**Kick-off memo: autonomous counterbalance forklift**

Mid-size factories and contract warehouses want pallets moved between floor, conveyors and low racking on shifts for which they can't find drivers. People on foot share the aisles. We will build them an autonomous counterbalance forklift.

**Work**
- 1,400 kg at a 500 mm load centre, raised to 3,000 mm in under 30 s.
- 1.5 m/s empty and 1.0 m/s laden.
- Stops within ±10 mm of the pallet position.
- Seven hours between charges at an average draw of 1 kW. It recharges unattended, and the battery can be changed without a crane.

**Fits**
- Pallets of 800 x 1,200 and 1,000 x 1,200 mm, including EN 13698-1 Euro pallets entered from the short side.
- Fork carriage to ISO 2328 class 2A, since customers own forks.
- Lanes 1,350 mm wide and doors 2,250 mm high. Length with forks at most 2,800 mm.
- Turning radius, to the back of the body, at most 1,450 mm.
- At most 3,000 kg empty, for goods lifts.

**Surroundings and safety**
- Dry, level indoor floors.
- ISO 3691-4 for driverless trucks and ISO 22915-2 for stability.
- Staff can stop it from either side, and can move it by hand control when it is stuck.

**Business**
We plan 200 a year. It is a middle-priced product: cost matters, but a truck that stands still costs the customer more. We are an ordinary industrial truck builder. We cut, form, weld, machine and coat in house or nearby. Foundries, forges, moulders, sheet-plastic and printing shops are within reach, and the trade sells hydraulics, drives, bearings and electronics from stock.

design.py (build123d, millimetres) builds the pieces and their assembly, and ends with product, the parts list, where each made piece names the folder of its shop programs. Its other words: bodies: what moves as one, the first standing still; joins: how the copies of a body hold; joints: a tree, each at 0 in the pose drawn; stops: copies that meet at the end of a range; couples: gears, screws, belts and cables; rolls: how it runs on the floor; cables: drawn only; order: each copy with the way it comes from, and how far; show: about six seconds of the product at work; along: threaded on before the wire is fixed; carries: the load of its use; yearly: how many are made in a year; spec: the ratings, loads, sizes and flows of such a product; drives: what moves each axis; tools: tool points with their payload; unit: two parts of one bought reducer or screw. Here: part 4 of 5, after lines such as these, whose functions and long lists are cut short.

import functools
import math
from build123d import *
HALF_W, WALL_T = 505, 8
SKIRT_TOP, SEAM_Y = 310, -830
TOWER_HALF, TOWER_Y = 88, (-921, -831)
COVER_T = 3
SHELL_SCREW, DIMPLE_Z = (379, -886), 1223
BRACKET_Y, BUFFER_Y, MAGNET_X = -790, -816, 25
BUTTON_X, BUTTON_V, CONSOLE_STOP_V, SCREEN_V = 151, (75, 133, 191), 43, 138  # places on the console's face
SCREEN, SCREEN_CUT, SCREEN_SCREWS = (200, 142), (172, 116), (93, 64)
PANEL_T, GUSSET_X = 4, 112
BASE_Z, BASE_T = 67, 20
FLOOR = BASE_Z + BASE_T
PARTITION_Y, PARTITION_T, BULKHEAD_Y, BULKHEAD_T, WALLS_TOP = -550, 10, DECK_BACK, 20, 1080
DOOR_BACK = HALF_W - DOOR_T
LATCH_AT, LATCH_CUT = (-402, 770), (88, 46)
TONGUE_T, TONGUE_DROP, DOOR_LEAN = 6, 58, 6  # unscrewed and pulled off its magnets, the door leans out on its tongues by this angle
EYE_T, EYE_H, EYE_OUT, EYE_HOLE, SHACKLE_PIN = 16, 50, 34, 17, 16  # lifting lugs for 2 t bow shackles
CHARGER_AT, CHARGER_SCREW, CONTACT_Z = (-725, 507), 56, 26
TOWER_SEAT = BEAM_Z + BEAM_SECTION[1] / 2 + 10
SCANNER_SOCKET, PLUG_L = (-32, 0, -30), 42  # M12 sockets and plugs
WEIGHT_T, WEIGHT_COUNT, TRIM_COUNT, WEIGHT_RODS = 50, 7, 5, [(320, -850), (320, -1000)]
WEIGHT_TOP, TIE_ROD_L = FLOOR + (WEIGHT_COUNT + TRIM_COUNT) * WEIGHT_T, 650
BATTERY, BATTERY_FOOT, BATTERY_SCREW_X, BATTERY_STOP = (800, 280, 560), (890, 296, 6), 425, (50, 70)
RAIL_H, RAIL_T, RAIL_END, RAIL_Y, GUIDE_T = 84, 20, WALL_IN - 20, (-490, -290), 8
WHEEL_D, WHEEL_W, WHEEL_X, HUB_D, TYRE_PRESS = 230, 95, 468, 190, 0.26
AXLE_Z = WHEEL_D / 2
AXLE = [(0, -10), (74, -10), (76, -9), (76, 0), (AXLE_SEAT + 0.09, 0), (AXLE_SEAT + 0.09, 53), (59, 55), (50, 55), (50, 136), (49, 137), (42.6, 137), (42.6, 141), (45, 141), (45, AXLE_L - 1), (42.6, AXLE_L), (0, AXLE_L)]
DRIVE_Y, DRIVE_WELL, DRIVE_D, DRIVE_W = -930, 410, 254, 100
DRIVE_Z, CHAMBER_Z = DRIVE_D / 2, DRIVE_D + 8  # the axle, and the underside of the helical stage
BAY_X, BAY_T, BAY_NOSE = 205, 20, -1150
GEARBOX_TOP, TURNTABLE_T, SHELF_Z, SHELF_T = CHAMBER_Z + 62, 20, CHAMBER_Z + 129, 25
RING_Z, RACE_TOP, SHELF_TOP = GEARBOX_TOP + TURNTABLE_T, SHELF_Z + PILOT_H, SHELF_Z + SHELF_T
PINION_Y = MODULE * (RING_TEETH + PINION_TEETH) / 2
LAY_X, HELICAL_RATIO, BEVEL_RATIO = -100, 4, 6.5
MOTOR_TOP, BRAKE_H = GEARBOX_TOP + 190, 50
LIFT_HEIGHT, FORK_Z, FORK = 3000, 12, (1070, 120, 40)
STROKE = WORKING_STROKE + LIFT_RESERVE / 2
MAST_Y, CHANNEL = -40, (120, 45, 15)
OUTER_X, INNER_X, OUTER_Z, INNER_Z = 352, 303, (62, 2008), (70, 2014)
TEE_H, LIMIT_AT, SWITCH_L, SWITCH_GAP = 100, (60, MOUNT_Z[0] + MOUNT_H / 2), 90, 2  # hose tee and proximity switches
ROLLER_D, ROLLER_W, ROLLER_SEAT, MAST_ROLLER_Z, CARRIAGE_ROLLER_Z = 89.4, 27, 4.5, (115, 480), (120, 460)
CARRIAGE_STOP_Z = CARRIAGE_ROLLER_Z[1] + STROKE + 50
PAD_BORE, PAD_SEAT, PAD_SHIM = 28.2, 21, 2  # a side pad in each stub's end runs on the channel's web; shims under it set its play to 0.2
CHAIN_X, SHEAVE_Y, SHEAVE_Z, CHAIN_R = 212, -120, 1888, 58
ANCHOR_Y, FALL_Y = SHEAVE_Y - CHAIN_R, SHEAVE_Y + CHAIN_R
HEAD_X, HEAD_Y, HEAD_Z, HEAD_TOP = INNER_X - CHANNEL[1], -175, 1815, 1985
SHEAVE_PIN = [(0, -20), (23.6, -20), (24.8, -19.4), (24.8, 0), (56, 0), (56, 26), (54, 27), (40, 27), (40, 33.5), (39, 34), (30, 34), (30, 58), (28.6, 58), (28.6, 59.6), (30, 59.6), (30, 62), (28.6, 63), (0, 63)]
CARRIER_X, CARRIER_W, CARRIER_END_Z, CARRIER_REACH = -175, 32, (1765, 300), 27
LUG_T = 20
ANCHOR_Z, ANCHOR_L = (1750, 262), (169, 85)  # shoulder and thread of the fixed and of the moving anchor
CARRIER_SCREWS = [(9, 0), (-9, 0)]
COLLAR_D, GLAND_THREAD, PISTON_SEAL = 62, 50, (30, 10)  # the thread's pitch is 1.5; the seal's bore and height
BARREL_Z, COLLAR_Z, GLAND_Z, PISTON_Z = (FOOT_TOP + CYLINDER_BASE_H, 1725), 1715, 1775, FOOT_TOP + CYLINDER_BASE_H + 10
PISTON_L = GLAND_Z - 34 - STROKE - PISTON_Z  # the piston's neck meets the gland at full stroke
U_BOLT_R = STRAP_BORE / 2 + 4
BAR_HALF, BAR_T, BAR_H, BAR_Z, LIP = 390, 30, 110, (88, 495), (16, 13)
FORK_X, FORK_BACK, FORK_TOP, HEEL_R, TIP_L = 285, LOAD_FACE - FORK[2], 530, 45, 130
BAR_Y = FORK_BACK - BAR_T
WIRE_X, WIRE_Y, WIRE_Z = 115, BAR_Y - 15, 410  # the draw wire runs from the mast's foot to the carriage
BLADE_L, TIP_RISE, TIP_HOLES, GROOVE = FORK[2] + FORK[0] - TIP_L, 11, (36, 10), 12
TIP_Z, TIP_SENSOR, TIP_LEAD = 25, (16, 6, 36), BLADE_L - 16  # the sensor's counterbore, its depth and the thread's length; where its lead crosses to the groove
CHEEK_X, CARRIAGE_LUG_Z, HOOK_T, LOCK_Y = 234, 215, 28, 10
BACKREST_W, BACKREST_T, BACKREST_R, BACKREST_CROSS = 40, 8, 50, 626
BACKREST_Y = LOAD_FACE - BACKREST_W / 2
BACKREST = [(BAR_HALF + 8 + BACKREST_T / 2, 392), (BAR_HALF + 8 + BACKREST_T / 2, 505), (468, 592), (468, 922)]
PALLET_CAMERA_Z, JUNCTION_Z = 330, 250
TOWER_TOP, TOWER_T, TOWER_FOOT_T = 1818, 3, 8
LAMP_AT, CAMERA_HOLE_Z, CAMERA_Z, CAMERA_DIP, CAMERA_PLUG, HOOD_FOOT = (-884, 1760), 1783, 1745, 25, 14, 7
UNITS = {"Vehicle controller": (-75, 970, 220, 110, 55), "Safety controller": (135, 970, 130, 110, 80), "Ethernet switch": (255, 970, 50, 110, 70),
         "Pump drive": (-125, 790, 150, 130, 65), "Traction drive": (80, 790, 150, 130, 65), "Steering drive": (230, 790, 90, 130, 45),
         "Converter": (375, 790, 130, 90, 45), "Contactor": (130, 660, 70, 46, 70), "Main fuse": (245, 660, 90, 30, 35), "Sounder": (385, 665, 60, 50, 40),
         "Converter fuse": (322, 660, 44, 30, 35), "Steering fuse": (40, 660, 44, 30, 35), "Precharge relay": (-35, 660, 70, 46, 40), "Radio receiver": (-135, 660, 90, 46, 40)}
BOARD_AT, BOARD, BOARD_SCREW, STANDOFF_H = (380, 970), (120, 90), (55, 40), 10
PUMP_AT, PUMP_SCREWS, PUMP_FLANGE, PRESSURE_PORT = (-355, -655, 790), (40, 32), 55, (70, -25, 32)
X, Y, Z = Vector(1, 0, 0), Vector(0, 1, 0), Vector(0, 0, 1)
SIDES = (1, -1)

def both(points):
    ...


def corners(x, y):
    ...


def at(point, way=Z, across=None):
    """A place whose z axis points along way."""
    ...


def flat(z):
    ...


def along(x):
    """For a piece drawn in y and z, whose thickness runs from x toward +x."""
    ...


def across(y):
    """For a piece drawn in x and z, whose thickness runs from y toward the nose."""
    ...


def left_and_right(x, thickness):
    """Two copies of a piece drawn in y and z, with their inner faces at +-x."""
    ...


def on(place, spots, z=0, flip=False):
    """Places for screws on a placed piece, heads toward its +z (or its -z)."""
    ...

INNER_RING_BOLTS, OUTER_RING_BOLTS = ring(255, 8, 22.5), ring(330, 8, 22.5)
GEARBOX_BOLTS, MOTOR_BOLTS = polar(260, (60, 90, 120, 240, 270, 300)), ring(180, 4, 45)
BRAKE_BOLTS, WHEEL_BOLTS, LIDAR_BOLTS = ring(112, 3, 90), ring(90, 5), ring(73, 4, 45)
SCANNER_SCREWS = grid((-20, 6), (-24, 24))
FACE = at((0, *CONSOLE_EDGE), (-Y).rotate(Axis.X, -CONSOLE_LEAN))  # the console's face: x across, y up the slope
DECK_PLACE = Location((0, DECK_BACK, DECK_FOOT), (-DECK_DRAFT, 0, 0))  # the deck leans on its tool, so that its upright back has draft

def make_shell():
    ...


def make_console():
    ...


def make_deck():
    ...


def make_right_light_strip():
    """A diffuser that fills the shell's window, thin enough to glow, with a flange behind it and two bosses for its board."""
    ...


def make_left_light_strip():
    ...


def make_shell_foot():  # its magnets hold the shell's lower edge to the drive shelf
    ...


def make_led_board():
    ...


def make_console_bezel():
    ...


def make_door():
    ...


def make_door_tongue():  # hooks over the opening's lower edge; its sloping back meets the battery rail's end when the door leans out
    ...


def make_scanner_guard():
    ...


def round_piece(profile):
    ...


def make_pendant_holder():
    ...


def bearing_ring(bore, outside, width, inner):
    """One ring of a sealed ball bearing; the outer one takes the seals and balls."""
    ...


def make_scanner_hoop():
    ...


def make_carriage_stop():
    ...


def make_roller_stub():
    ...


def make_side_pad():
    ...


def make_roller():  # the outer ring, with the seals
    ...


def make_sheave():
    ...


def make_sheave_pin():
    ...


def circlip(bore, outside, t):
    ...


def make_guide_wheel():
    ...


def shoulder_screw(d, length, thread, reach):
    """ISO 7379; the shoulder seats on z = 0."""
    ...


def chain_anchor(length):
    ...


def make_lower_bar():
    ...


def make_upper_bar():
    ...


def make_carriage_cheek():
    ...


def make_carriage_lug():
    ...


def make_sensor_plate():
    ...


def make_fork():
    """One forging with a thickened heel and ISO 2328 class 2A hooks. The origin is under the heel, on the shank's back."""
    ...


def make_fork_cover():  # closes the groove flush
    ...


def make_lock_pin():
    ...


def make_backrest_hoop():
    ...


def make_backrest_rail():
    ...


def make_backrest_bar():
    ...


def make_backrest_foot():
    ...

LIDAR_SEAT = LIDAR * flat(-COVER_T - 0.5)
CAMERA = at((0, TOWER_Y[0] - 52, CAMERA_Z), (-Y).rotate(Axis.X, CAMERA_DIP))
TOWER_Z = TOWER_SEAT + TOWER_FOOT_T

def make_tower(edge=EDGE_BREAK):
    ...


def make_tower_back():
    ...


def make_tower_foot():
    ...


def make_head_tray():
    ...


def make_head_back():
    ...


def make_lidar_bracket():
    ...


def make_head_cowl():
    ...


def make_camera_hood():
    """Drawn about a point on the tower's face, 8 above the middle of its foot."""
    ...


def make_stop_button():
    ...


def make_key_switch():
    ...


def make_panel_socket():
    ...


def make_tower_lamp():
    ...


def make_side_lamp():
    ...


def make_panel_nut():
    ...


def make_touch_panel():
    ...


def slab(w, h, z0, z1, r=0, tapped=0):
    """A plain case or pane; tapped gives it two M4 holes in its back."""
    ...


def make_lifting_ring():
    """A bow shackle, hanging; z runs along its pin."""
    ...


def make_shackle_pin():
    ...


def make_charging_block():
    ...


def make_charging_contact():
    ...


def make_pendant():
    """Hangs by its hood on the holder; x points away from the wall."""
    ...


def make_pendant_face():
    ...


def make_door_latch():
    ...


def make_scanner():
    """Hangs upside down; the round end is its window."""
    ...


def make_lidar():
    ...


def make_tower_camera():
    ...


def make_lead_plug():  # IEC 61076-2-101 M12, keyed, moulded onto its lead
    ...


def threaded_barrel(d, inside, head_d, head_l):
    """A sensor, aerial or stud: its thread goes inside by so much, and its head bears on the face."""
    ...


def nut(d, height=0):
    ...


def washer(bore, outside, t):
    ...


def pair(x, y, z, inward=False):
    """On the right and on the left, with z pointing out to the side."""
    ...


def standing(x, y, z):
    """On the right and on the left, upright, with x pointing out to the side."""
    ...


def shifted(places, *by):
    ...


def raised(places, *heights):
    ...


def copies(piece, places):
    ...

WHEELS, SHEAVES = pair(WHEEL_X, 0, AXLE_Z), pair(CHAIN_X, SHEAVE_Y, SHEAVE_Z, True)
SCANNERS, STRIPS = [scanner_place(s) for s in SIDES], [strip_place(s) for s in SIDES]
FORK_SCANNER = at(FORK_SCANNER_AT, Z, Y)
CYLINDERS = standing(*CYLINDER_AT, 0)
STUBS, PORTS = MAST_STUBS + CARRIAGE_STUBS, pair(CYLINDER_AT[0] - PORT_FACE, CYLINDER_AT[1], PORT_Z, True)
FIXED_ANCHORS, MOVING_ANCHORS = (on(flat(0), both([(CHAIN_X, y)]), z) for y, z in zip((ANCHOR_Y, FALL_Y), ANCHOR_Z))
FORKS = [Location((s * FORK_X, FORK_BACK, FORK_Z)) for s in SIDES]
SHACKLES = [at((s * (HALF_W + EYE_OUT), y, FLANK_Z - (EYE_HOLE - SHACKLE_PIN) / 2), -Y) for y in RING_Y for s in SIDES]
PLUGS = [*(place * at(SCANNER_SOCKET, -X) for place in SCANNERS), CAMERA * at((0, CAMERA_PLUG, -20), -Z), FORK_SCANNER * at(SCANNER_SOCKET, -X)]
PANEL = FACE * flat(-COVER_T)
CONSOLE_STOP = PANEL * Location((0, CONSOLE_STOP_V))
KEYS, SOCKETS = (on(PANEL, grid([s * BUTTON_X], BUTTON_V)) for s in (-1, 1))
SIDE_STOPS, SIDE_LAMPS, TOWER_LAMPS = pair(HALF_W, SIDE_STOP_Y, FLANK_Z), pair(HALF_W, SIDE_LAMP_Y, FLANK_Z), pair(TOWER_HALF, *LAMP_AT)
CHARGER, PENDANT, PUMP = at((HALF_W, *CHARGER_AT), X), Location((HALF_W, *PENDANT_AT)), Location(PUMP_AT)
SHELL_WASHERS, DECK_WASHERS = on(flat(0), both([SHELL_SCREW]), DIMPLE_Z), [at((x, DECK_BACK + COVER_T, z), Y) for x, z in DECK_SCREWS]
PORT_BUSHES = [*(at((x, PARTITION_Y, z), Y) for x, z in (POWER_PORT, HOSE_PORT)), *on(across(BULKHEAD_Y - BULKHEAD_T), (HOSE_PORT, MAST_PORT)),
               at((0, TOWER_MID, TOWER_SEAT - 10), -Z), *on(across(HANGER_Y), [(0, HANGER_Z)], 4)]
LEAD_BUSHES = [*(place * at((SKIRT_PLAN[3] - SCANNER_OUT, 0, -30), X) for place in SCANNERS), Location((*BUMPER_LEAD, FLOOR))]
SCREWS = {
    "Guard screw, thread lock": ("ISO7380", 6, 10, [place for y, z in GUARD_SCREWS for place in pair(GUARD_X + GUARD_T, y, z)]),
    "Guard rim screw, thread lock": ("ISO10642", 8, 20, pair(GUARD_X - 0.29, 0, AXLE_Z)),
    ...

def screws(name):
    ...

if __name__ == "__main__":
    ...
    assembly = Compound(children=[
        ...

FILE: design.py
        *copies(make_carriage_stop(), shifted(left_and_right(INNER_X - CHANNEL[2] - 20, 20), 0, MAST_Y, CARRIAGE_STOP_Z)),  # Carriage stop
        *copies(make_roller_stub(), STUBS),  # Roller stub
        *copies(bearing_ring(40, ROLLER_D, ROLLER_W, True), raised(STUBS, ROLLER_SEAT)),  # Mast roller inner
        *copies(make_roller(), raised(STUBS, ROLLER_SEAT)),  # Mast roller
        *copies(washer(20, 28, PAD_SHIM), raised(STUBS, PAD_SEAT)),  # Side pad shim
        *copies(make_side_pad(), raised(STUBS, PAD_SEAT + PAD_SHIM)),  # Side pad
        *copies(make_sheave_pin(), pair(HEAD_X, SHEAVE_Y, SHEAVE_Z, True)),  # Sheave pin
        *copies(make_sheave(), SHEAVES),  # Sheave
        *copies(bearing_ring(30, 62, 24, True), raised(SHEAVES, -12)),  # Sheave bearing inner
        *copies(bearing_ring(30, 62, 24, False), raised(SHEAVES, -12)),  # Sheave bearing outer
        *copies(circlip(28.6, 37, 1.5), raised(SHEAVES, 12.05) + raised(CYLINDERS, PISTON_Z + 6.45)),  # Shaft circlip
        *copies(circlip(55, 65, 2), raised(SHEAVES, 12.05)),  # Sheave circlip
        at((CARRIER_X, SHEAVE_Y, SHEAVE_Z), X) * make_guide_wheel(),  # Carrier wheel-1
        at((SHEAVE_PIN[-1][1] - HEAD_X, SHEAVE_Y, SHEAVE_Z), X) * shoulder_screw(20, 40, 16, 20),  # Carrier wheel bolt, thread lock-1

        at((0, FORK_BACK, BAR_Z[1]), X) * make_upper_bar(),  # Upper bar-1
        at((WIRE_X, BAR_Y, WIRE_Z), -Y) * threaded_barrel(6, 12, 10, 20),  # Wire stud-1
        at((0, FORK_BACK, BAR_Z[0]), -X, Y) * make_lower_bar(),  # Lower bar-1
        *copies(make_carriage_cheek(), left_and_right(CHEEK_X, 20)),  # Carriage cheek
        *copies(make_carriage_lug(), on(flat(0), both([(CHAIN_X, FALL_Y)]), CARRIAGE_LUG_Z)),  # Carriage lug
        *copies(chain_anchor(ANCHOR_L[1]), MOVING_ANCHORS),  # Moving chain anchor
        *copies(nut(16), raised(on(flat(0), both([(CHAIN_X, FALL_Y)]), CARRIAGE_LUG_Z), LUG_T, -14.8)),  # Moving anchor nut
        across(BAR_Y) * make_sensor_plate(),  # Sensor plate-1
        at((0, BAR_Y, PALLET_CAMERA_Z), Y) * slab(96, 30, 0, 26, 8, 30),  # Pallet camera-1
        at((0, BAR_Y, JUNCTION_Z), Y) * slab(90, 56, 0, 26, 4, 30),  # Sensor hub-1
        *screws("Sensor screw"),  # Sensor screw
        *copies(make_fork(), FORKS),  # Fork
        *copies(make_fork_cover(), FORKS),  # Fork groove cover
        *copies(make_lock_pin(), standing(FORK_X, FORK_BACK - LOCK_Y, BAR_Z[1] + HOOK_T)),  # Fork lock pin
        *copies(threaded_barrel(12, TIP_SENSOR[2], TIP_SENSOR[0] - 1, TIP_SENSOR[1] - 1), [place * at((0, BLADE_L + TIP_L - TIP_SENSOR[1], TIP_Z), Y) for place in FORKS]),  # Fork tip sensor
        across(BACKREST_Y) * make_backrest_hoop(),  # Backrest hoop-1
        at((BACKREST_T / 2 - BACKREST[-1][0], BACKREST_Y, BACKREST_CROSS), X) * make_backrest_rail(),  # Backrest rail-1
        *copies(make_backrest_bar(), [at((x, BACKREST_Y, BACKREST_CROSS + BACKREST_T / 2), Z, Y) for x in (90, 270, -90, -270)]),  # Backrest bar
        *copies(make_backrest_foot(), left_and_right(BAR_HALF, 8)),  # Backrest foot
        *screws("Backrest screw, thread lock"),  # Backrest screw, thread lock

        flat(TOWER_Z) * make_tower(),  # Tower-1
        across(TOWER_Y[1]) * make_tower_back(),  # Tower back-1
        flat(TOWER_SEAT) * make_tower_foot(),  # Tower foot-1
        *screws("Tower screw, thread lock"),  # Tower screw, thread lock
        flat(TOWER_TOP) * make_head_tray(),  # Head tray-1
        across(TOWER_Y[1] + 10) * make_head_back(),  # Head back-1
        Location() * make_lidar_bracket(),  # Lidar bracket-1
        Location() * make_head_cowl(),  # Head cowl-1
        *screws("Cowl screw"),  # Cowl screw
        LIDAR_SEAT * make_lidar(),  # Lidar-1
        *screws("Lidar screw"),  # Lidar screw
        Location((0, TOWER_Y[0], CAMERA_Z)) * make_camera_hood(),  # Camera hood-1
        *screws("Hood screw"),  # Hood screw
        CAMERA * make_tower_camera(),  # Obstacle camera-1
        *screws("Camera screw"),  # Camera screw
        *copies(make_tower_lamp(), TOWER_LAMPS),  # Tower lamp
        *copies(make_panel_nut(), raised(TOWER_LAMPS, -TOWER_T - 5)),  # Lamp nut

        Location() * make_shell(),  # Shell-1
        *copies(washer(6.4, 12, 1.6), SHELL_WASHERS + DECK_WASHERS),  # Cover washer
        *screws("Shell screw"),  # Shell screw
        Location() * make_right_light_strip(),  # Right light strip-1
        Location() * make_left_light_strip(),  # Left light strip-1
        Location() * make_shell_foot(),  # Shell foot-1
        *copies(round_piece([(0, 0), (20, 0), (20, 10), (0, 10)]), on(across(BAY_NOSE), both([(MAGNET_X, SHELF_Z + SHELF_T / 2)]))),  # Shell magnet
        *copies(round_piece([(0, -6), (14, -6), (16, 0), (0, 0)]), on(flat(0), both([(SHELL_SCREW[0], BUFFER_Y)]), DIMPLE_Z - COVER_T, True)),  # Deck buffer
        *copies(make_led_board(), STRIPS),  # LED board
        *screws("LED screw"),  # LED screw
        DECK_PLACE * make_deck(),  # Deck-1
        *screws("Deck screw"),  # Deck screw
        Location() * make_console(),  # Console-1
        FACE * make_console_bezel(),  # Console bezel-1
        *screws("Console screw"),  # Console screw
        PANEL * Location((0, SCREEN_V)) * make_touch_panel(),  # Touch panel-1
        PANEL * Location((0, SCREEN_V)) * slab(156, 90, 10, 11.5),  # Touch screen-1
        *screws("Screen screw"),  # Screen screw
        *copies(make_key_switch(), KEYS),  # Key switch
        *copies(make_panel_socket(), SOCKETS),  # Service socket
        CONSOLE_STOP * washer(22.3, 44, 8),  # Stop collar-1
        *copies(washer(22.3, 58, 1.5), SIDE_STOPS),  # Stop legend
        *copies(make_stop_button(), [CONSOLE_STOP * flat(8), *raised(SIDE_STOPS, 1.5)]),  # Emergency stop button
        *copies(make_panel_nut(), raised([*KEYS, *SOCKETS, CONSOLE_STOP], -PANEL_T - 5)),  # Console nut
        *copies(make_side_lamp(), SIDE_LAMPS),  # Side lamp
        *copies(make_panel_nut(), raised(SIDE_STOPS + SIDE_LAMPS, -WALL_T - 5)),  # Flank nut
        *copies(make_lifting_ring(), SHACKLES),  # Lifting ring
        *copies(make_shackle_pin(), SHACKLES),  # Shackle pin
        along(DOOR_BACK) * make_door(),  # Battery door-1
        *copies(make_door_tongue(), [across(y + TONGUE_T / 2) for y in RAIL_Y]),  # Door tongue
        at((HALF_W, *LATCH_AT), X) * make_door_latch(),  # Door pull-1
        *screws("Door screw"),  # Door screw
        CHARGER * make_charging_block(),  # Charging block-1
        *copies(make_charging_contact(), on(CHARGER, [(0, s * CONTACT_Z) for s in SIDES])),  # Charging contact
        *screws("Charger screw"),  # Charger screw
        PENDANT * make_pendant_holder(),  # Pendant holder-1
        *screws("Holder screw"),  # Holder screw
        PENDANT * make_pendant(),  # Pendant-1
        PENDANT * at((76, 0, 0), X) * make_pendant_face(),  # Pendant face-1
        PENDANT * at((77, -14, 36), X) * round_piece([(0, 0), (22, 0), (22, 6), (36, 7), (36, 16, 4), (0, 16)]),  # Pendant stop-1
        PENDANT * at((77, 20, 50), X) * round_piece([(0, 0), (24, 0), (24, 10, 2), (0, 10)]),  # Pendant start-1
        *copies(make_scanner(), [*SCANNERS, FORK_SCANNER]),  # Safety scanner
        FORK_SCANNER * make_scanner_hoop(),  # Scanner hoop-1
        *screws("Hoop screw"),  # Hoop screw
        *copies(make_lead_plug(), PLUGS),  # Lead plug
        *copies(slab(26, 16, 0, 1), [place * at((33, 0, -56), X) for place in (*SCANNERS, FORK_SCANNER)]),  # Scanner display
        *screws("Scanner screw"),  # Scanner screw
        *copies(make_scanner_guard(), raised(SCANNERS, -76)),  # Scanner guard
        *screws("Scanner guard screw"),  # Scanner guard screw
    ])


# ======== Product
BLACK, STEEL = "#1e1e20 paint", "zinc steel"
S235, S355, DC01, C45, CRMO = "mild steel S235", "structural steel S355", "steel DC01", "steel C45", "alloy steel 42CrMo4"


def made(material, finish, *names, **more):
    return {name: {"folder": name.lower().replace(" ", "_").replace("-", "_"), "material": material, "finish": finish, **more} for name in names}


def bought(what, finish, grams, material="steel", threads=()):
    return {"bought": what, "finish": finish, "material": material, "grams": grams, **({"threads": list(threads)} if threads else {})}


def thread(male, d, start, way, length, pitch=None):
    start = Vector(*start)
    return {"male": male, "d": d, "pitch": pitch or {3: 0.5, 4: 0.7, 5: 0.8, 6: 1, 8: 1.25, 10: 1.5, 12: 1.75, 16: 2, 20: 2.5}.get(d, 1.5), "from": list(start), "to": list(start + way * length)}


def tapped(d, spots, z, way, depth):
    return [thread(False, d, (x, y, z), way, depth) for x, y in spots]


def n(name, *numbers):
    return [f"{name}-{k}" for k in numbers or [1]]


def every(name, count=None):
    return n(name, *range(1, (count or len(SCREWS[name][3])) + 1))


def two(*names):
    return [copy for name in names for copy in every(name, 2)]


def one(*names):
    return [f"{name}-1" for name in names]


def join(how, first, others):
    return [[first, other, how] for other in others]


def sides(how, *pairs):
    """The same join on the right and on the left."""
    return [[f"{a}-{k}", f"{b}-{k}", how] for a, b in pairs for k in (1, 2)]


def put(names, way=None, travel=60):
    names = [names] if isinstance(names, str) else names
    return {"put": names, **({"from": [round(v, 4) for v in way], "travel": travel} if way else {})}


def route(names, *moves):
    return {"put": [names] if isinstance(names, str) else names, "path": [[round(v, 2) for v in move] for move in moves]}


def each(name, places, travel=60, back=False, first=1):
    """Copies that come in along their own axes; those that come the same way share a step."""
    ways = {}
    for k, place in enumerate(places, first):
        ways.setdefault(tuple(round(v * (-1 if back else 1), 4) for v in place.z_axis.direction), []).append(f"{name}-{k}")
    return [put(names, way, travel) for way, names in ways.items()]


def fasten(*names):
    return [step for name in names for step in each(name, SCREWS[name][3], SCREWS[name][2] + 3)]


def reach_in(name, out, *then):
    """Screws that are brought in along then before they go down their own axes."""
    return [route(step["put"], Vector(*step["from"]) * out, *then) for step in fasten(name)]


def outward(name, travel=60, first=1, sign=1):
    return [put(n(name, first + k), X * s * sign, travel) for k, s in enumerate(SIDES)]


def group(name, steps, way, travel):
    return [{"group": name, "steps": steps}, put("@" + name, way, travel)]


PANEL_THREAD = [thread(True, 22, (0, 0, 0), -Z, 20)]
GEARBOX = "helical-bevel wheel drive gearbox 26:1 for a 254 x 100 wheel, 2,000 kg wheel load"
MOTOR = "permanent magnet traction motor 48 V 3 kW, 9.5 N m, 3000 rpm, with sin/cos encoder and thermistor"
STEERING = "servo motor 48 V 400 W, 1.27 N m, with absolute encoder, second safety encoder and 35:1 planetary gearbox"
SLEWING = "crossed roller slewing bearing 215 x 375 x 52 with 123 outer teeth, module 3"
POWER_PACK = "hydraulic power pack 48 V 3 kW, 12.5 l/min, 160 bar, 7 l tank, with check, relief and proportional lowering valves (coil 30 ohm, 0.6 A)"
SCANNER, TOUCH = "safety laser scanner 270 degrees, 24 V 4 W", "7 inch touch panel 24 V 10 W, PoE"
CHARGING, REMOTE = "two-pole charging contact block 48 V 100 A", "wireless hand pendant with a safety-rated stop"
FORK_ARM = "forged fork arm ISO 2330, 1070 x 120 x 40, hooks ISO 2328 class 2A, with covered cable groove and sensor seat"
ROLLER, PORT_SEAL = "sealed mast roller bearing 40 x 89.4 x 27", "bonded seal M14, 14.7 x 22 x 1.5, nitrile, 400 bar"

PIECES = {
    **made(S355, BLACK, "Base plate", threads=tapped(20, both(WEIGHT_RODS), 0, Z, BASE_T)),
    **made(S355, BLACK, "Right wall", "Left wall", "Bulkhead", "Partition", "Bay wall", "Drive shelf", "Wheel arm", "Eye block", "Lifting lug", "Turntable", "Battery door",
           "Outer upright", "Inner upright", "Middle tie", "Top tie", "Anchor lug", "Mast mount", "Mast cheek", "Mast foot", "Inner tie", "Head plate", "Head tie", "Rod block", "Carriage stop",
           "Chain keeper", "Roller stub", "Sheave pin", "Upper bar", "Lower bar", "Carriage cheek", "Carriage lug", "Cylinder base", "Cylinder barrel"),
    **made(S355, BLACK, "Cylinder collar", threads=[thread(False, GLAND_THREAD, (0, 0, 60), -Z, 20)]),
    **made(S235, BLACK, "Skirt", "Wheel guard", "Guard rim", "Guard lid", "Tower beam", "Tower plate", "Shell bracket", "Battery rail", "Battery guide", "Door lintel", "Scanner roof", "Scanner hoop",
           "Counterweight", "Trim weight", "Door tongue", "Console panel", "Console gusset", "Cable hanger", "Lidar bracket", "Switch bracket", "Mast post", "Strap plate", "Saddle", "Carrier bracket", "Sensor plate", "Backrest hoop", "Backrest rail", "Backrest bar",
           "Backrest foot", "Tower foot"),
    **made(DC01, BLACK, "Console bezel", "Scanner guard", "Pendant holder", "Tower", "Tower back", "Head tray", "Head back"),
    **made(DC01, STEEL, "Mast shim"), **made("PTFE", "white plastic", "Battery slide"),
    **made(CRMO, "blackened steel", "Stub axle", threads=[thread(True, 45, (0, 0, AXLE[-1][1]), -Z, 16)]),
    **made(C45, BLACK, "Wheel hub", "Drive rim"),
    **made(C45, "blackened steel", "Axle spacer", "Sheave", "Anti-tip pad"), **made(CRMO, "blackened steel", "Steering pinion"),
    **made(C45, "steel", "Piston", threads=[thread(True, 16, (0, 0, PISTON_L + 4), Z, 18.5)]),
    **made("ductile iron", "blackened steel", "Cylinder gland", threads=[thread(True, GLAND_THREAD, (0, 0, -20), Z, 16)]),
    **made("hardened shaft steel", "chrome", "Piston rod"),
    **made("acetal (POM)", "black plastic", "Carrier wheel"), **made("phosphor bronze", "phosphor bronze", "Mast pad", "Side pad"),
    **made("aluminium 5052-H32", "aluminium", "Electrical plate"),
    **made("ABS", "#b2b7ba paint", "Shell"), **made("ABS", "#55595c paint", "Deck"), **made("ABS", "#1e1e20 plastic", "Console"),
    **made("PA12", "#1e1e20 plastic", "Head cowl", "Camera hood", "Shell foot"),
    **made("PA12", "#10f0f0 plastic", "Right light strip", "Left light strip"),
    **made("FR4", "green", "Output board"), **made("FR4", "white", "LED board"),
    **{name: {"bought": f"{kind} {'M' * (kind != 'TAPPING')}{d}x{length}", "finish": STEEL if name == "Shell screw" else "blackened steel"} for name, (kind, d, length, _) in SCREWS.items()},
    "Tie rod": {"bought": f"ROD M20x{TIE_ROD_L}"}, "Tie rod washer": {"bought": "ISO7089 M20"}, "Tie rod nut": {"bought": "ISO4032 M20"}, "Cover washer": {"bought": "ISO7089 M6"},
    **{name: {"bought": f"ISO4032 M{d}", "finish": "blackened steel"} for name, d in (("Mast pad nut", 6), ("Strap nut", 8), ("Fixed anchor nut", 16), ("Moving anchor nut", 16))},
    **{name: bought("panel nut M22 x 1.5", "black plastic", 3, "PA6", [thread(False, 22, (0, 0, 0), Z, 5)]) for name in ("Lamp nut", "Console nut", "Flank nut")},
    "Pinion washer": bought("shaft end washer 8.4 x 30 x 2", STEEL, 10),
    "Standoff": bought("hexagon standoff M3 x 10, male and female", "brass", 2, "brass", [thread(True, 3, (0, 0, 0), -Z, 5), thread(False, 3, (0, 0, STANDOFF_H), -Z, 7)]),
    "U-bolt": bought("U-bolt M8, 67 between its legs", "blackened steel", 100, threads=[thread(True, 8, (72, s * U_BOLT_R, 0), -X, 40) for s in SIDES]),
    "Strap cushion": bought("sponge rubber sleeve 55 x 68 x 18", "black rubber", 4, "foam"),
    "Bumper strip": bought("pressure-sensitive safety edge 34 x 25, self-adhesive", "black rubber", 2200, "rubber EPDM"),
    "Load tyre": bought("press-on polyurethane tyre 230 x 95 x 190 on its steel band", "#c8923c plastic", 3200, "polyurethane on steel"),
    "Drive tyre": bought("press-on polyurethane tyre 254 x 100 x 200 on its steel band, 2,000 kg", "#c8923c plastic", 4100, "polyurethane on steel"),
    "Wheel bearing inner": bought("ball bearing 6210-2RS", "steel", 170), "Wheel bearing outer": bought("ball bearing 6210-2RS", "steel", 290),
    "Sheave bearing inner": bought("double row ball bearing 3206-2RS", "steel", 110), "Sheave bearing outer": bought("double row ball bearing 3206-2RS", "steel", 180),
    "Shaft circlip": bought("circlip DIN 471 30 x 1.5", "blackened steel", 3, "spring steel") | {"flexible": True},
    "Sheave circlip": bought("circlip DIN 472 62 x 2", "blackened steel", 11, "spring steel") | {"flexible": True},
    "Axle nut": bought("self-locking bearing nut KMK 9, M45 x 1.5", "steel", 150, threads=[thread(False, 45, (0, 0, 0), Z, 13)]),
    "Mast roller inner": bought(ROLLER, "steel", 320), "Mast roller": bought(ROLLER, "steel", 640), "Side pad shim": bought("shim ring 20 x 28 x 2, steel, DIN 988", "steel", 4.7),
    "Fork": bought(FORK_ARM, BLACK, 60000, CRMO, [thread(False, 12, (0, -LOCK_Y, BAR_Z[1] - FORK_Z), Z, HOOK_T, 1.5), thread(False, 12, (0, BLADE_L + TIP_L - TIP_SENSOR[1], TIP_Z), -Y, 40, 1)]),
    "Fork groove cover": bought(FORK_ARM, BLACK, 220),
    "Slewing bearing inner": bought(SLEWING, "steel", 11000, threads=tapped(10, INNER_RING_BOLTS, RACE_TOP - RING_Z, -Z, 26)),
    "Slewing bearing gear": bought(SLEWING, "steel", 10500, threads=tapped(10, OUTER_RING_BOLTS, 0, Z, 26)),
    "Gearbox case": bought(GEARBOX, "dark grey paint", 23000, "ductile iron", tapped(8, MOTOR_BOLTS, GEARBOX_TOP, -Z, 14)),
    "Gearbox input": bought(GEARBOX, "steel", 370), "Gearbox lay shaft": bought(GEARBOX, "steel", 3700),
    "Gearbox output": bought(GEARBOX, "steel", 8000, threads=tapped(12, WHEEL_BOLTS, -20, -Z, 24)),
    "Traction stator": bought(MOTOR, "aluminium", 13000, "aluminium", tapped(6, BRAKE_BOLTS, MOTOR_TOP - GEARBOX_TOP, -Z, 15)), "Traction rotor": bought(MOTOR, "steel", 5000),
    "Traction brake": bought("spring-applied brake 20 N m with hand release, 24 V 30 W", "blackened steel", 3400, threads=tapped(3, both([(34, 0)]), BRAKE_H, -Z, 10)),
    "Traction encoder": bought("two-channel incremental safety encoder 58 mm, hollow shaft 10 mm", "aluminium", 250, "aluminium"),
    "Steering motor": bought(STEERING, "black paint", 4200, "aluminium"), "Steering shaft": bought(STEERING, "steel", 500, threads=tapped(8, [(0, 0)], 0.5, Z, 23)),
    **dict.fromkeys(("Zero switch", "Mast limit switch"), bought("inductive proximity switch M12 x 1, 90 long, 4 mm range, 24 V", "chrome", 50, "brass", [thread(True, 12, (0, 0, 0), Z, SWITCH_L, 1)])),
    "Switch nut": {"bought": "ISO4035 M12x1"}, "Shell magnet": {"bought": "MAGNET 20x10"}, "Door magnet": {"bought": "MAGNET 12x8"}, "Deck buffer": {"bought": "FOOT 16x6"},
    "Port bush": bought("ribbed cable bush for a 50 mm hole", "black plastic", 9, "PA6"), "Lead bush": bought("ribbed cable bush for a 25 mm hole", "black plastic", 3, "PA6"),
    "Lead plug": bought("moulded M12 plug, 8 poles", "black plastic", 18, "TPU", [thread(False, 12, (0, 0, 0), Z, 11, 1)]),
    "Pump block": bought(POWER_PACK, "aluminium", 5500, "aluminium", [thread(False, 10, (s * PUMP_SCREWS[0], PARTITION_Y - PARTITION_T - PUMP_AT[1], PUMP_SCREWS[1]), -Y, 20) for s in SIDES]
                         + tapped(6, corners(PUMP_FLANGE, PUMP_FLANGE), 0, Z, 64) + [thread(False, 14, PRESSURE_PORT, -X, 16)]),
    "Pressure sensor": bought("two-channel safety pressure sensor 250 bar, 24 V", "steel", 120, "stainless steel 304", [thread(True, 14, (0, 0, 0), -Z, 12)]),
    "Pump motor": bought(POWER_PACK, "black paint", 11000), "Oil tank": bought(POWER_PACK, "white plastic", 8000, "HDPE"),
    "Hose tee": bought("hydraulic tee block G1/4, 250 bar", STEEL, 380),
    "Burst valve": bought("hose burst valve M14 x 1.5, 250 bar", STEEL, 80, threads=[thread(True, 14, (0, 0, 0), -Z, 12)]),
    "Port seal ring": bought(PORT_SEAL, STEEL, 1.7), "Port seal lip": bought(PORT_SEAL, "black rubber", 0.12, "rubber NBR"),
    "Rod rocker": bought("spherical washer and conical seat DIN 6319 C and D for M12", "blackened steel", 19),
    "Cylinder vent": bought("vent nipple M10", "blackened steel", 20, threads=[thread(True, 10, (0, 0, 0), -Z, 7)]),
    "Rod wiper": bought("rod wiper 36 x 44 x 6", "black rubber", 3, "rubber NBR"), "Piston seal": bought("U-cup piston seal 45 x 30 x 10", "blue rubber", 8, "rubber NBR"),
    "Guide ring": bought("split guide ring 45 x 42 x 9.8", "grey plastic", 4, "PTFE") | {"flexible": True},
    "Rod guide ring": bought("split guide ring 36 x 39 x 9.8", "grey plastic", 3, "PTFE") | {"flexible": True},
    "Fixed chain anchor": bought("leaf chain anchor M16 x 169 for BL534", "blackened steel", 400, threads=[thread(True, 16, (0, 0, 0), -Z, ANCHOR_L[0])]),
    "Moving chain anchor": bought("leaf chain anchor M16 x 85 for BL534", "blackened steel", 270, threads=[thread(True, 16, (0, 0, 0), -Z, ANCHOR_L[1])]),
    "Anchor pin": bought("slotted spring pin ISO 8752 4 x 30, heavy duty, 11.24 kN", "blackened steel", 1.77, "spring steel"),
    "Chain load cell": bought("two-channel ring load cell 20 kN, 17 x 40 x 20, 24 V", "steel", 170, "stainless steel 304"),
    "Carrier end": bought("end link of a 32 mm cable carrier", "#2c2c2e plastic", 60, "PA6-GF30", tapped(5, CARRIER_SCREWS, 0, Z, 13)),
    "Carrier wheel bolt, thread lock": bought("shoulder screw ISO 7379 20 x 40", "blackened steel", 195, threads=[thread(True, 16, (0, 0, 0), -Z, 20)]),
    "Height encoder": bought("two-channel draw-wire safety encoder 3.5 m, absolute, 24 V", "aluminium", 700, "aluminium"),
    "Wire stud": bought("draw-wire anchor stud M6", STEEL, 14, threads=[thread(True, 6, (0, 0, 0), -Z, 12)]),
    "Fork lock pin": bought("index plunger M12 x 1.5, pin 6, travel 6", "blackened steel", 50, threads=[thread(True, 12, (0, 0, 0), -Z, 27, 1.5)]),
    "Fork tip sensor": bought("photoelectric sensor M12, 24 V", "black plastic", 25, "brass", [thread(True, 12, (0, 0, 0), -Z, TIP_SENSOR[2], 1)]),
    "Pallet camera": bought("depth camera for pallet recognition, 24 V 6 W, PoE", "dark grey paint", 150, "aluminium", tapped(4, both([(30, 0)]), 0, Z, 10)),
    "Sensor hub": bought("M12 sensor junction box", "black plastic", 150, "PBT-GF30", tapped(4, both([(30, 0)]), 0, Z, 10)),
    "Battery": bought("LiFePO4 battery 48 V 200 Ah with protection (BMS), thermistors, CAN, a fused charging port that the BMS switches, and a socket for a hand charger that wakes it", "#2b4a78 paint", 130000,
                      threads=tapped(12, [BATTERY_STOP], BATTERY[2], -Z, 20)),
    "Battery screw": bought("shoulder screw ISO 7379 12 x 12, M10", "blackened steel", 33, threads=[thread(True, 10, (0, 0, 0), -Z, 16)]),
    "Battery stop": bought("hexagon pillar M12 x 90", STEEL, 230, threads=[thread(True, 12, (0, 0, 0), -Z, 16)]),
    "Fan": bought("fan 120 mm, 24 V 5 W", "black plastic", 200, "PBT-GF30"),
    "Finger guard": bought("finger guard 120 mm, holes 105 apart", STEEL, 45),
    "Vehicle controller": bought("vehicle controller and navigation computer 24 V 40 W", "dark grey paint", 1600, "aluminium"),
    "Safety controller": bought("safety controller, two channels, with encoder and analogue inputs and Ethernet, 24 V 6 W", "yellow plastic", 600, "PC"),
    "Ethernet switch": bought("Ethernet switch, 10 ports, 24 V 5 W, with 60 W of power over Ethernet (PoE)", "dark grey paint", 400, "aluminium"),
    "Pump drive": bought("motor controller 48 V 200 A, CAN, safe torque off", "black plastic", 1700, "aluminium"),
    "Traction drive": bought("motor controller 48 V 200 A, CAN, safe torque off", "black plastic", 1700, "aluminium"),
    "Steering drive": bought("servo drive 48 V 30 A, CAN, safe torque off", "aluminium", 500, "aluminium"),
    "Converter": bought("DC-DC converter 48 V to 24 V 15 A, with remote on/off input", "aluminium", 700, "aluminium"),
    "Contactor": bought("main contactor 48 V 250 A with mirror contact, coil 24 V", "black plastic", 600, "PBT-GF30"),
    "Precharge relay": bought("precharge relay 48 V with 22 ohm resistor and link voltage monitor, coil 24 V", "black plastic", 200, "PBT-GF30"),
    "Radio receiver": bought("two-channel safety radio receiver for the pendant, built-in aerial, 24 V 2 W", "yellow plastic", 250, "PC"),
    "Main fuse": bought("fuse 200 A 80 V in its holder", "black plastic", 150, "PBT-GF30"),
    "Converter fuse": bought("fuse 10 A 80 V in its holder", "black plastic", 50, "PBT-GF30"), "Steering fuse": bought("fuse 30 A 80 V in its holder", "black plastic", 50, "PBT-GF30"),
    "Sounder": bought("voice sounder 24 V 10 W", "black plastic", 200, "ABS"),
    "Antenna": bought("Wi-Fi antenna, M12 stud", "black plastic", 40, "ABS", [thread(True, 12, (0, 0, 0), -Z, 14)]),
    "Lidar": bought("3D navigation lidar 24 V 8 W, PoE", "#1b2838 paint", 450, "aluminium"),
    "Obstacle camera": bought("depth camera 24 V 4 W, PoE", "black paint", 140, "aluminium", [thread(True, 12, (0, CAMERA_PLUG, -20), -Z, 10, 1), *(thread(False, 4, (s * 24, 0, 0), -s * X, 10) for s in SIDES)]),
    "Safety scanner": bought(SCANNER, "#26262a paint", 450, "aluminium", tapped(4, SCANNER_SCREWS, 0, -Z, 10) + [thread(False, 4, (-8, s * 36, -26), -s * Y, 10) for s in SIDES]
                             + [thread(True, 12, SCANNER_SOCKET, -X, 10, 1)]),
    "Scanner display": bought(SCANNER, "#1596b0 plastic", 1, "PC"),
    "Touch panel": bought(TOUCH, "#3a3a3c plastic", 550, "PC", tapped(3, corners(*SCREEN_SCREWS), 0, Z, 9)), "Touch screen": bought(TOUCH, "#2e2e30 plastic", 50, "glass"),
    "Key switch": bought("key switch 22 mm, 24 V", "aluminium", 70, "aluminium", PANEL_THREAD),
    "Service socket": bought("capped service socket 22 mm", "black plastic", 30, "PA6", PANEL_THREAD),
    "Emergency stop button": bought("two-channel mushroom stop switch for a 22 mm hole, 24 V", "#d8352c plastic", 60, "PA6", PANEL_THREAD),
    "Stop collar": bought("yellow collar for a stop button", "#e0c020 plastic", 10, "PA6"), "Stop legend": bought("yellow backing disc for a stop button", "#e0c020 plastic", 4, "PA6"),
    "Tower lamp": bought("LED dome lamp 60 mm, green, 24 V 2 W", "#4cf58c plastic", 70, "PC", PANEL_THREAD),
    "Side lamp": bought("LED turn lamp, amber, 24 V 2 W", "#b08a18 plastic", 110, "PC", PANEL_THREAD),
    "Lifting ring": bought("bow of a 2 t screw pin shackle", "blackened steel", 240, threads=[thread(False, SHACKLE_PIN, (0, 0, -10.3), -Z, 13)]),
    "Shackle pin": bought("pin of a 2 t screw pin shackle", "blackened steel", 95, threads=[thread(True, SHACKLE_PIN, (0, 0, -25), Z, 15)]),
    "Door pull": bought("snap-in flush pull 88 x 46", "black plastic", 40, "PA6"),
    "Charging block": bought(CHARGING, "#2a2a2c plastic", 450, "PA6-GF30"), "Charging contact": bought(CHARGING, "#a8897c paint", 140, "copper"),
    "Pendant": bought(REMOTE, "#f09a1c plastic", 450, "ABS"), "Pendant face": bought(REMOTE, "#55595c plastic", 6, "PC"),
    "Pendant stop": bought(REMOTE, "#d8352c plastic", 10, "PA6"), "Pendant start": bought(REMOTE, "#2f9a4c plastic", 5, "PA6"),
}

STUB_PIECES = ("Roller stub", "Mast roller inner", "Side pad shim", "Side pad")
BODIES = {
    "chassis": [],
    "steered unit": [*one("Slewing bearing gear", "Turntable", "Gearbox case", "Traction stator", "Traction brake", "Traction encoder"),
                     *(copy for name in ("Turntable bolt, thread lock", "Gearbox bolt, thread lock", "Motor screw, thread lock", "Brake screw, thread lock", "Encoder screw") for copy in every(name))],
    "drive wheel": [*one("Gearbox output", "Drive rim", "Drive tyre"), *every("Wheel bolt, thread lock")],
    "lay shaft": one("Gearbox lay shaft"),
    "traction rotor": one("Traction rotor", "Gearbox input"),
    "pinion": one("Steering shaft", "Steering pinion", "Pinion washer", "Pinion screw, thread lock"),
    **{f"{side} wheel": [*n("Wheel hub", k), *n("Load tyre", k), *n("Wheel bearing outer", 2 * k - 1, 2 * k)] for k, side in enumerate(("right", "left"), 1)},
    "inner mast": [*two("Inner upright", "Inner tie", "Head plate", "Rod block", "Chain keeper", "Carriage stop", "Sheave pin", "Sheave bearing inner", "Piston", "Piston seal", "Guide ring", "Piston rod", "Rod screw, thread lock"),
                   *one("Head tie", "Carrier wheel bolt, thread lock"), *(copy for name in (*STUB_PIECES, "Shaft circlip", "Rod rocker") for copy in every(name, 4))],
    **{f"{side} sheave": [f"{name}-{k}" for name in ("Sheave", "Sheave bearing outer", "Sheave circlip")] for k, side in enumerate(("right", "left"), 1)},
    "carrier wheel": one("Carrier wheel"),
    "carriage": [*one("Upper bar", "Lower bar", "Sensor plate", "Pallet camera", "Sensor hub", "Wire stud", "Backrest hoop", "Backrest rail"), "Carrier bracket-2", "Carrier end-2",
                 *two("Carriage cheek", "Carriage lug", "Moving chain anchor", "Fork", "Fork groove cover", "Fork lock pin", "Fork tip sensor", "Backrest foot"),
                 *(copy for name in STUB_PIECES for copy in n(name, 5, 6, 7, 8)), *n("Anchor pin", 3, 4), *every("Moving anchor nut", 4), *every("Backrest bar", 4),
                 *(copy for name in ("Sensor screw", "Backrest screw, thread lock", "Moving carrier screw") for copy in every(name))],
    **{f"roller {k}": n("Mast roller", k) for k in range(1, 9)},
    **{f"shackle {k}": [f"Lifting ring-{k}", f"Shackle pin-{k}"] for k in range(1, 5)},
}

# Welds are MAG fillets, 8 mm at the mast's head and the lifting lugs; the roller stubs are plug welded too, and ground flush. Pistons and glands are screwed in with thread lock.
# The tyres' press fit is TYRE_PRESS, more than is drawn
JOINS = [
    *join("weld", "Base plate-1", [*one("Skirt", "Right wall", "Left wall", "Bulkhead", "Partition"), *two("Bay wall", "Wheel arm", "Battery rail")]),
    *(j for wall in one("Right wall", "Left wall") for j in join("weld", wall, one("Skirt", "Bulkhead", "Partition"))),
    *join("weld", "Right wall-1", [*n("Eye block", 1, 3), *n("Lifting lug", 1, 3), *one("Wheel guard", "Door lintel")]), *join("weld", "Left wall-1", [*n("Eye block", 2, 4), *n("Lifting lug", 2, 4), "Wheel guard-2"]),
    *join("weld", "Partition-1", [*two("Bay wall"), "Battery guide-1"]), ["Bulkhead-1", "Battery guide-2", "weld"],
    *join("weld", "Bulkhead-1", two("Wheel arm")), *join("weld", "Skirt-1", two("Scanner roof")),
    *join("weld", "Tower beam-1", [*two("Eye block", "Shell bracket"), "Tower plate-1"]), ["Tower plate-1", "Console panel-1", "weld"],
    *join("weld", "Tower plate-1", two("Console gusset")), *join("weld", "Console panel-1", two("Console gusset")), *join("weld", "Battery door-1", two("Door tongue")),

    *sides("weld", ("Outer upright", "Mast cheek"), ("Outer upright", "Strap plate"), ("Strap plate", "Saddle"), ("Anchor lug", "Mast post"),
           ("Cylinder barrel", "Cylinder base"), ("Cylinder barrel", "Cylinder collar"), ("Inner upright", "Head plate"), ("Inner upright", "Carriage stop"), ("Head plate", "Rod block"),
           ("Inner upright", "Rod block"), ("Head plate", "Sheave pin"), ("Inner upright", "Sheave pin"), ("Carriage cheek", "Carriage lug")),
    *(j for k in (1, 2) for j in [*join("weld", f"Outer upright-{k}", [*one("Middle tie", "Top tie", "Mast foot"), *n("Mast cheek", k + 2, k + 4)]), ["Mast foot-1", f"Mast cheek-{k + 4}", "weld"],
                                  *join("weld", f"Mast mount-{k}", n("Mast cheek", 2 * k - 1, 2 * k)),
                                  *join("weld", f"Inner upright-{k}", [*two("Inner tie"), *n("Roller stub", k, k + 2)]),
                                  *join("weld", f"Carriage cheek-{k}", [*one("Upper bar", "Lower bar"), *n("Roller stub", k + 4, k + 6)])]),
    *join("weld", "Middle tie-1", [*two("Anchor lug", "Mast post"), "Carrier bracket-1"]), *join("weld", "Top tie-1", two("Mast post")), *join("weld", "Head tie-1", two("Head plate", "Inner upright", "Chain keeper")),
    *join("weld", "Sensor plate-1", one("Upper bar", "Lower bar")), ["Carriage lug-2", "Carrier bracket-2", "weld"], ["Mast foot-1", "Scanner hoop-1", "weld"],
    *join("weld", "Backrest hoop-1", ["Backrest rail-1", *two("Backrest foot"), *every("Backrest bar", 4)]), *join("weld", "Backrest rail-1", every("Backrest bar", 4)),
    *join("weld", "Tower-1", one("Tower back", "Tower foot", "Head tray")), *join("weld", "Head tray-1", one("Head back", "Lidar bracket")),
    *sides("press", ("Wheel arm", "Stub axle"), ("Wheel hub", "Load tyre"), ("Cylinder gland", "Rod wiper"), ("Sheave", "Sheave bearing outer")), ["Drive rim-1", "Drive tyre-1", "press"],
    *([f"Wheel hub-{(k + 1) // 2}", f"Wheel bearing outer-{k}", "press"] for k in range(1, 5)), *([f"Roller stub-{k}", f"{name}-{k}", "press"] for k in range(1, 9) for name in ("Mast roller inner", "Side pad")),
    *([anchor, f"Anchor pin-{k}", "press"] for k, anchor in enumerate(two("Fixed chain anchor", "Moving chain anchor"), 1)), *sides("glue", ("Cylinder barrel", "Strap cushion")),
    *join("glue", "Door lintel-1", two("Door magnet")), *join("magnet", "Battery door-1", two("Door magnet")),
    ["Base plate-1", "Bumper strip-1", "glue"], *join("glue", "Shell-1", one("Right light strip", "Left light strip")),
    ["Touch panel-1", "Touch screen-1", "glue"], *join("press", "Charging block-1", two("Charging contact")),
    *([wall, f"Port bush-{k}", "press"] for k, wall in enumerate(one("Partition", "Partition", "Bulkhead", "Bulkhead", "Tower plate", "Cable hanger"), 1)),
    *([wall, f"Lead bush-{k}", "press"] for k, wall in enumerate(one("Skirt", "Skirt", "Base plate"), 1)),
    ["Shell-1", "Shell foot-1", "glue"], *join("glue", "Shell foot-1", two("Shell magnet")), *join("magnet", "Drive shelf-1", two("Shell magnet")), *sides("glue", ("Shell bracket", "Deck buffer")),
    ["Battery door-1", "Door pull-1", "snap"], ["Pendant holder-1", "Pendant-1", "rests"],
]


def hinge(name, on, point, axis, moves=None, **more):
    return {"name": name, "type": "hinge", "on": on, "moves": moves or name, "at": list(point), "axis": list(axis), **more}


JOINTS = [
    hinge("steering", "chassis", (0, DRIVE_Y, RING_Z + 23), Z, "steered unit", range=[-90, 90]),
    hinge("traction", "steered unit", (0, DRIVE_Y, DRIVE_Z), X, "drive wheel"),
    hinge("lay shaft", "steered unit", (LAY_X, DRIVE_Y, CHAMBER_Z + 2), Z),
    hinge("traction rotor", "steered unit", (0, DRIVE_Y, GEARBOX_TOP + 100), Z),
    hinge("pinion", "chassis", (0, DRIVE_Y + PINION_Y, SHELF_TOP), Z),
    *(hinge(f"{side} wheel", "chassis", (s * (WHEEL_X + 42), 0, AXLE_Z), X) for s, side in zip(SIDES, ("right", "left"))),
    {"name": "lift", "type": "slide", "on": "chassis", "moves": "inner mast", "at": [0, MAST_Y, 300], "axis": [0, 0, 1], "range": [0, STROKE]},
    {"name": "carriage", "type": "slide", "on": "inner mast", "moves": "carriage", "at": [0, MAST_Y, 300], "axis": [0, 0, 1], "range": [0, STROKE]},
    *(hinge(f"{side} sheave", "inner mast", (s * CHAIN_X, SHEAVE_Y, SHEAVE_Z), X) for s, side in zip(SIDES, ("right", "left"))),
    hinge("carrier wheel", "inner mast", (CARRIER_X, SHEAVE_Y, SHEAVE_Z), X),
    *(hinge(f"roller {k}", "inner mast" if k < 5 else "carriage", place.position, X) for k, place in enumerate(raised(STUBS, ROLLER_SEAT + ROLLER_W / 2), 1)),
    *(hinge(f"shackle {k}", "chassis", place.position, Y, slack=True) for k, place in enumerate(SHACKLES, 1)),
]


def lifted(height):
    """The inner mast at a height, with its rollers and the wheels that its chains and its cable carrier turn."""
    rollers = {f"roller {k}": way * round(math.degrees(2 * height / ROLLER_D)) for k, way in enumerate((1, 1, -1, -1) * 2, 1)}
    return {"lift": height, **rollers, **dict.fromkeys(("right sheave", "left sheave", "carrier wheel"), round(math.degrees(height / CHAIN_R)))}


def wheel_steps(k):
    out, bearing = X * SIDES[k - 1], lambda j: [f"Wheel bearing inner-{j}", f"Wheel bearing outer-{j}"]
    steps = [put(n("Wheel hub", k)), put(n("Load tyre", k), -out, 100), put(bearing(2 * k - 1), -out, 25), put(n("Axle spacer", k), out, 80), put(bearing(2 * k), out, 35)]
    return [put(n("Stub axle", k), -out, 160), *group(f"load wheel {k}", steps, out, 120), put(n("Axle nut", k), out, 30), put(n("Guard rim", k), out, 20)]


def cylinder_steps(k):
    inward = -X * SIDES[k - 1]
    ram = [put(n("Piston", k)), put(n("Guide ring", k), -Z, 40), put(n("Piston seal", k), -Z, 20), put(n("Shaft circlip", k + 2), -Z, 10), put(n("Piston rod", k), Z, 30)]
    gland = [put(n("Cylinder gland", k)), put(n("Rod guide ring", k), -Z, 20)]
    steps = [put(n("Cylinder barrel", k)), put(n("Cylinder base", k), -Z, 15), put(n("Cylinder collar", k), Z, 15), *group(f"ram {k}", ram, Z, 1640),
             *group(f"gland {k}", gland, Z, 80), put(n("Rod wiper", k), Z, 45), put(n("Strap cushion", k), -Z, 1580)]
    strap = [put(n("U-bolt", k)), put(n("Strap nut", k + 4, k + 6), -inward, 40)]
    return [*group(f"strap {k}", strap, inward, 110), put(n("Strap nut", k, k + 2), -inward, 25), *group(f"cylinder {k}", steps, Z, 1925), put(n("Cylinder vent", k), -inward),
            put([f"Port seal ring-{k}", f"Port seal lip-{k}"], inward, 10), put(n("Burst valve", k), inward, 20), put(n("Rod rocker", k), Z, 20)]


def roller_steps(first):
    """Four rollers with their side pads, from that copy on."""
    return [step for k, s in enumerate(SIDES, first) for step in (put([*n("Mast roller inner", k), *n("Mast roller", k)], X * s, 35), put([*n("Mast roller inner", k + 2), *n("Mast roller", k + 2)], X * s, 35),
                                                                  put(n("Side pad shim", k, k + 2), X * s, 15), put(n("Side pad", k, k + 2), X * s, 15))]


def sheave_steps(k):
    inward = -X * SIDES[k - 1]
    steps = [put(n("Sheave", k)), put([f"Sheave bearing inner-{k}", f"Sheave bearing outer-{k}"], inward, 30), put(n("Sheave circlip", k), inward, 8)]
    return [*group(f"sheave {k}", steps, inward, 40), put(n("Shaft circlip", k), inward, 8)]


def scanner_steps(k, lead_plug, place):
    out = place.x_axis.direction
    return group(f"scanner {k}", [put([f"Safety scanner-{k}", f"Scanner display-{k}"]), put(n("Lead plug", lead_plug), -out, 15)], out, 120)


def fork_steps(k):
    steps = [put([f"Fork-{k}", f"Fork groove cover-{k}"]), put(n("Fork tip sensor", k), Y)]
    return [*group(f"fork {k}", steps, X * SIDES[k - 1], 150), put(n("Fork lock pin", k), Z, 45)]


FROM_NOSE, UP_THE_FACE = (0, -750, 0), FACE.y_axis.direction * 350
# Each weldment is coated before anything is fitted to it. Chains, carrier, hoses and leads go in before the covers, and have no step here
ORDER = [
    # Chassis weldment; a jig plate in the drive shelf's place holds the bay walls level
    put("Base plate-1"), put(two("Bay wall"), Z), put("Partition-1", Y), put(["Bulkhead-1", *two("Battery rail")], Z), put(two("Wheel arm", "Battery guide"), Z),
    *group("right wall", [put("Right wall-1"), put([*n("Eye block", 1, 3), "Door lintel-1"], -X), put(n("Lifting lug", 1, 3), X)], Z, 1150),
    *group("left wall", [put("Left wall-1"), put(n("Eye block", 2, 4), X), put(n("Lifting lug", 2, 4), -X)], Z, 1150), put("Skirt-1", -Y), put(two("Scanner roof"), Z),
    *outward("Wheel guard", 90), put("Tower beam-1", Z, 200), put(["Tower plate-1", *two("Shell bracket")], Z), put(two("Console gusset"), Z), put("Console panel-1", FACE.z_axis.direction),
    # Wheels and drive unit
    put(two("Battery slide"), Z), *fasten("Slide screw", "Earth screw"), put(two("Door magnet"), X, 15),
    *wheel_steps(1), *wheel_steps(2), *fasten("Guard rim screw, thread lock"), *outward("Guard lid"), *fasten("Guard screw, thread lock"), put(two("Anti-tip pad"), -Z), *fasten("Pad screw, thread lock"),
    route("Drive shelf-1", Z * 25, FROM_NOSE), *reach_in("Shelf bolt, thread lock", 60, FROM_NOSE),
    *group("drive unit", [
        put(one("Slewing bearing inner", "Slewing bearing gear")), put("Turntable-1", -Z), *fasten("Turntable bolt, thread lock"),
        put(one("Gearbox case", "Gearbox input", "Gearbox lay shaft", "Gearbox output"), -Z), *fasten("Gearbox bolt, thread lock"),
        *group("drive wheel", [put("Drive rim-1"), put("Drive tyre-1", -X, 110)], X, 200), *fasten("Wheel bolt, thread lock"),
        put(one("Traction stator", "Traction rotor"), Z, 120), *fasten("Motor screw, thread lock"), put("Traction brake-1", Z, 80), *fasten("Brake screw, thread lock"), put("Traction encoder-1", Z), *fasten("Encoder screw")], -Z, 600),
    *reach_in("Race bolt, thread lock", 260, FROM_NOSE), *reach_in("Stop bolt, thread lock", 65, Z * 200, FROM_NOSE), put("Zero switch-1", Z, 75), put("Switch nut-1", Z, 25), put("Fan-1", -Y, 30), put("Finger guard-1", -Y, 10), *fasten("Fan screw"),
    {"group": "steering motor", "steps": [put(one("Steering motor", "Steering shaft")), put("Steering pinion-1", -Z, 40), put("Pinion washer-1", -Z), *fasten("Pinion screw, thread lock")]},
    route("@steering motor", Z * 300, FROM_NOSE), *reach_in("Steering screw, thread lock", 300, FROM_NOSE),
    # Counterweights, pump and electrics
    *(route(n("Counterweight", 2 * k + 1, 2 * k + 2), (0, 0, max(5, SKIRT_TOP + 10 - FLOOR - k * WEIGHT_T)), FROM_NOSE) for k in range(WEIGHT_COUNT)),
    {"group": "pump and tank", "steps": [put("Pump block-1"), put("Oil tank-1", -Z), put("Pressure sensor-1", X, 20), *(route(n("Pump flange screw", k, k + 1), (0, 0, -28), (s * 100, 0, 0)) for k, s in ((5, -1), (7, 1)))]},
    route("@pump and tank", Z * 45, FROM_NOSE), *fasten("Pump screw"), put("Pump motor-1", Z, 330), put(n("Pump flange screw", 1, 2, 3, 4), Z, 240),
    *group("electrical plate", [put("Electrical plate-1"), put([*one(*UNITS), *every("Standoff", 4)], -Y), *fasten("Unit screw"), put("Output board-1", -Y), *fasten("Board screw")], Z, 650), *fasten("Plate screw"),
    *(route(n("Trim weight", 2 * k + 1, 2 * k + 2), Z * 5, FROM_NOSE) for k in range(TRIM_COUNT)),
    route(every("Tie rod", 4), Z * (TIE_ROD_L - 20), (0, -500, 0)), put(every("Tie rod washer", 4), Z, 40), put(every("Tie rod nut", 4), Z, 40),
    put("Cable hanger-1", -Y), *fasten("Hanger screw"), route(n("Port bush", 1, 2), Y * 20, Z * 400), route(n("Port bush", 3, 4), Y * -20, Z * 400),
    *each("Port bush", PORT_BUSHES[4:], 18, first=5), *each("Lead bush", LEAD_BUSHES, 10),
    # Mast
    *group("mast", [
        put(two("Outer upright")), put(one("Mast foot", "Middle tie", "Top tie"), -Y, 150), *outward("Mast cheek"), *outward("Mast cheek", first=3), *outward("Mast cheek", first=5), put(two("Mast mount"), -Y),
        put([*two("Anchor lug"), "Scanner hoop-1"], Z), put(two("Mast post"), -Y), put("Carrier bracket-1", Y), *outward("Strap plate"), *outward("Saddle", 20, sign=-1),
        *cylinder_steps(1), *cylinder_steps(2), *scanner_steps(3, 4, FORK_SCANNER), *fasten("Hoop screw"),
        put(one("Height encoder", "Switch bracket"), Z), put([*two("Mast pad"), *one("Hose tee", "Mast limit switch", "Carrier end")], Y),
        *fasten("Wire encoder screw", "Bracket screw", "Mast pad screw, thread lock", "Tee screw", "Fixed carrier screw"), put("Switch nut-2", Y, 75), put(two("Mast pad nut"), -Y, 15),
        *group("fixed anchors 1", [put("Fixed chain anchor-1"), put("Fixed anchor nut-1", -Z, 160)], Z, 150), *group("fixed anchors 2", [put("Fixed chain anchor-2"), put("Fixed anchor nut-3", -Z, 160)], Z, 150),
        put(two("Chain load cell"), -Z, 130), put(n("Fixed anchor nut", 2, 4), -Z, 130), *outward("Anchor pin", 30, sign=-1),
        *group("inner mast", [
            put(two("Inner upright")), put(two("Inner tie", "Head plate"), -Y), put(["Head tie-1", *two("Carriage stop")], Z), put(two("Chain keeper"), Y), *outward("Rod block"), *outward("Sheave pin", 30, sign=-1),
            *outward("Roller stub", 20), *outward("Roller stub", 20, 3), *roller_steps(1),
            *sheave_steps(1), *sheave_steps(2), put("Carrier wheel-1", X), put("Carrier wheel bolt, thread lock-1", X, 80),
            *group("carriage", [
                put(two("Carriage cheek")), *outward("Roller stub", 20, 5), *outward("Roller stub", 20, 7), put(one("Upper bar", "Lower bar"), Y), put(["Sensor plate-1", *two("Carriage lug")], -Y), put("Carrier bracket-2", X),
                *roller_steps(5), put(one("Pallet camera", "Sensor hub"), Y), put(["Carrier end-2", "Wire stud-1"], -Y), *fasten("Sensor screw", "Moving carrier screw"),
                *group("moving anchors 1", [put("Moving chain anchor-1"), put("Moving anchor nut-1", -Z, 80)], Z, 70), *group("moving anchors 2", [put("Moving chain anchor-2"), put("Moving anchor nut-3", -Z, 80)], Z, 70),
                put(n("Moving anchor nut", 2, 4), -Z, 45), *outward("Anchor pin", 30, 3, -1)], -Z, 460)], Z, 1960),
        *(route(n("Rod rocker", k), Z * 5, X * 60 * s) for k, s in enumerate(SIDES, 3)), *fasten("Rod screw, thread lock"), *fork_steps(1), *fork_steps(2)], Y, 400),
    put(every("Mast shim", 4), Z, 130), *fasten("Mast bolt, thread lock"),
    *group("backrest", [put("Backrest hoop-1"), put("Backrest rail-1", Y), put(every("Backrest bar", 4), Y), *outward("Backrest foot", 20, sign=-1)], Z, 200), *fasten("Backrest screw, thread lock"),
    # Fittings on the chassis
    *(step for k, place in enumerate(SCANNERS, 1) for step in scanner_steps(k, k, place)), *fasten("Scanner screw"),
    *(put(n("Scanner guard", k), place.x_axis.direction, 90) for k, place in enumerate(SCANNERS, 1)), *fasten("Scanner guard screw"), put("Bumper strip-1", -Z),
    put(every("Lifting ring", 4), -Z, 50), put(every("Shackle pin", 4), -Y, 55), *outward("Stop legend"), *outward("Emergency stop button", first=2), *outward("Side lamp"),
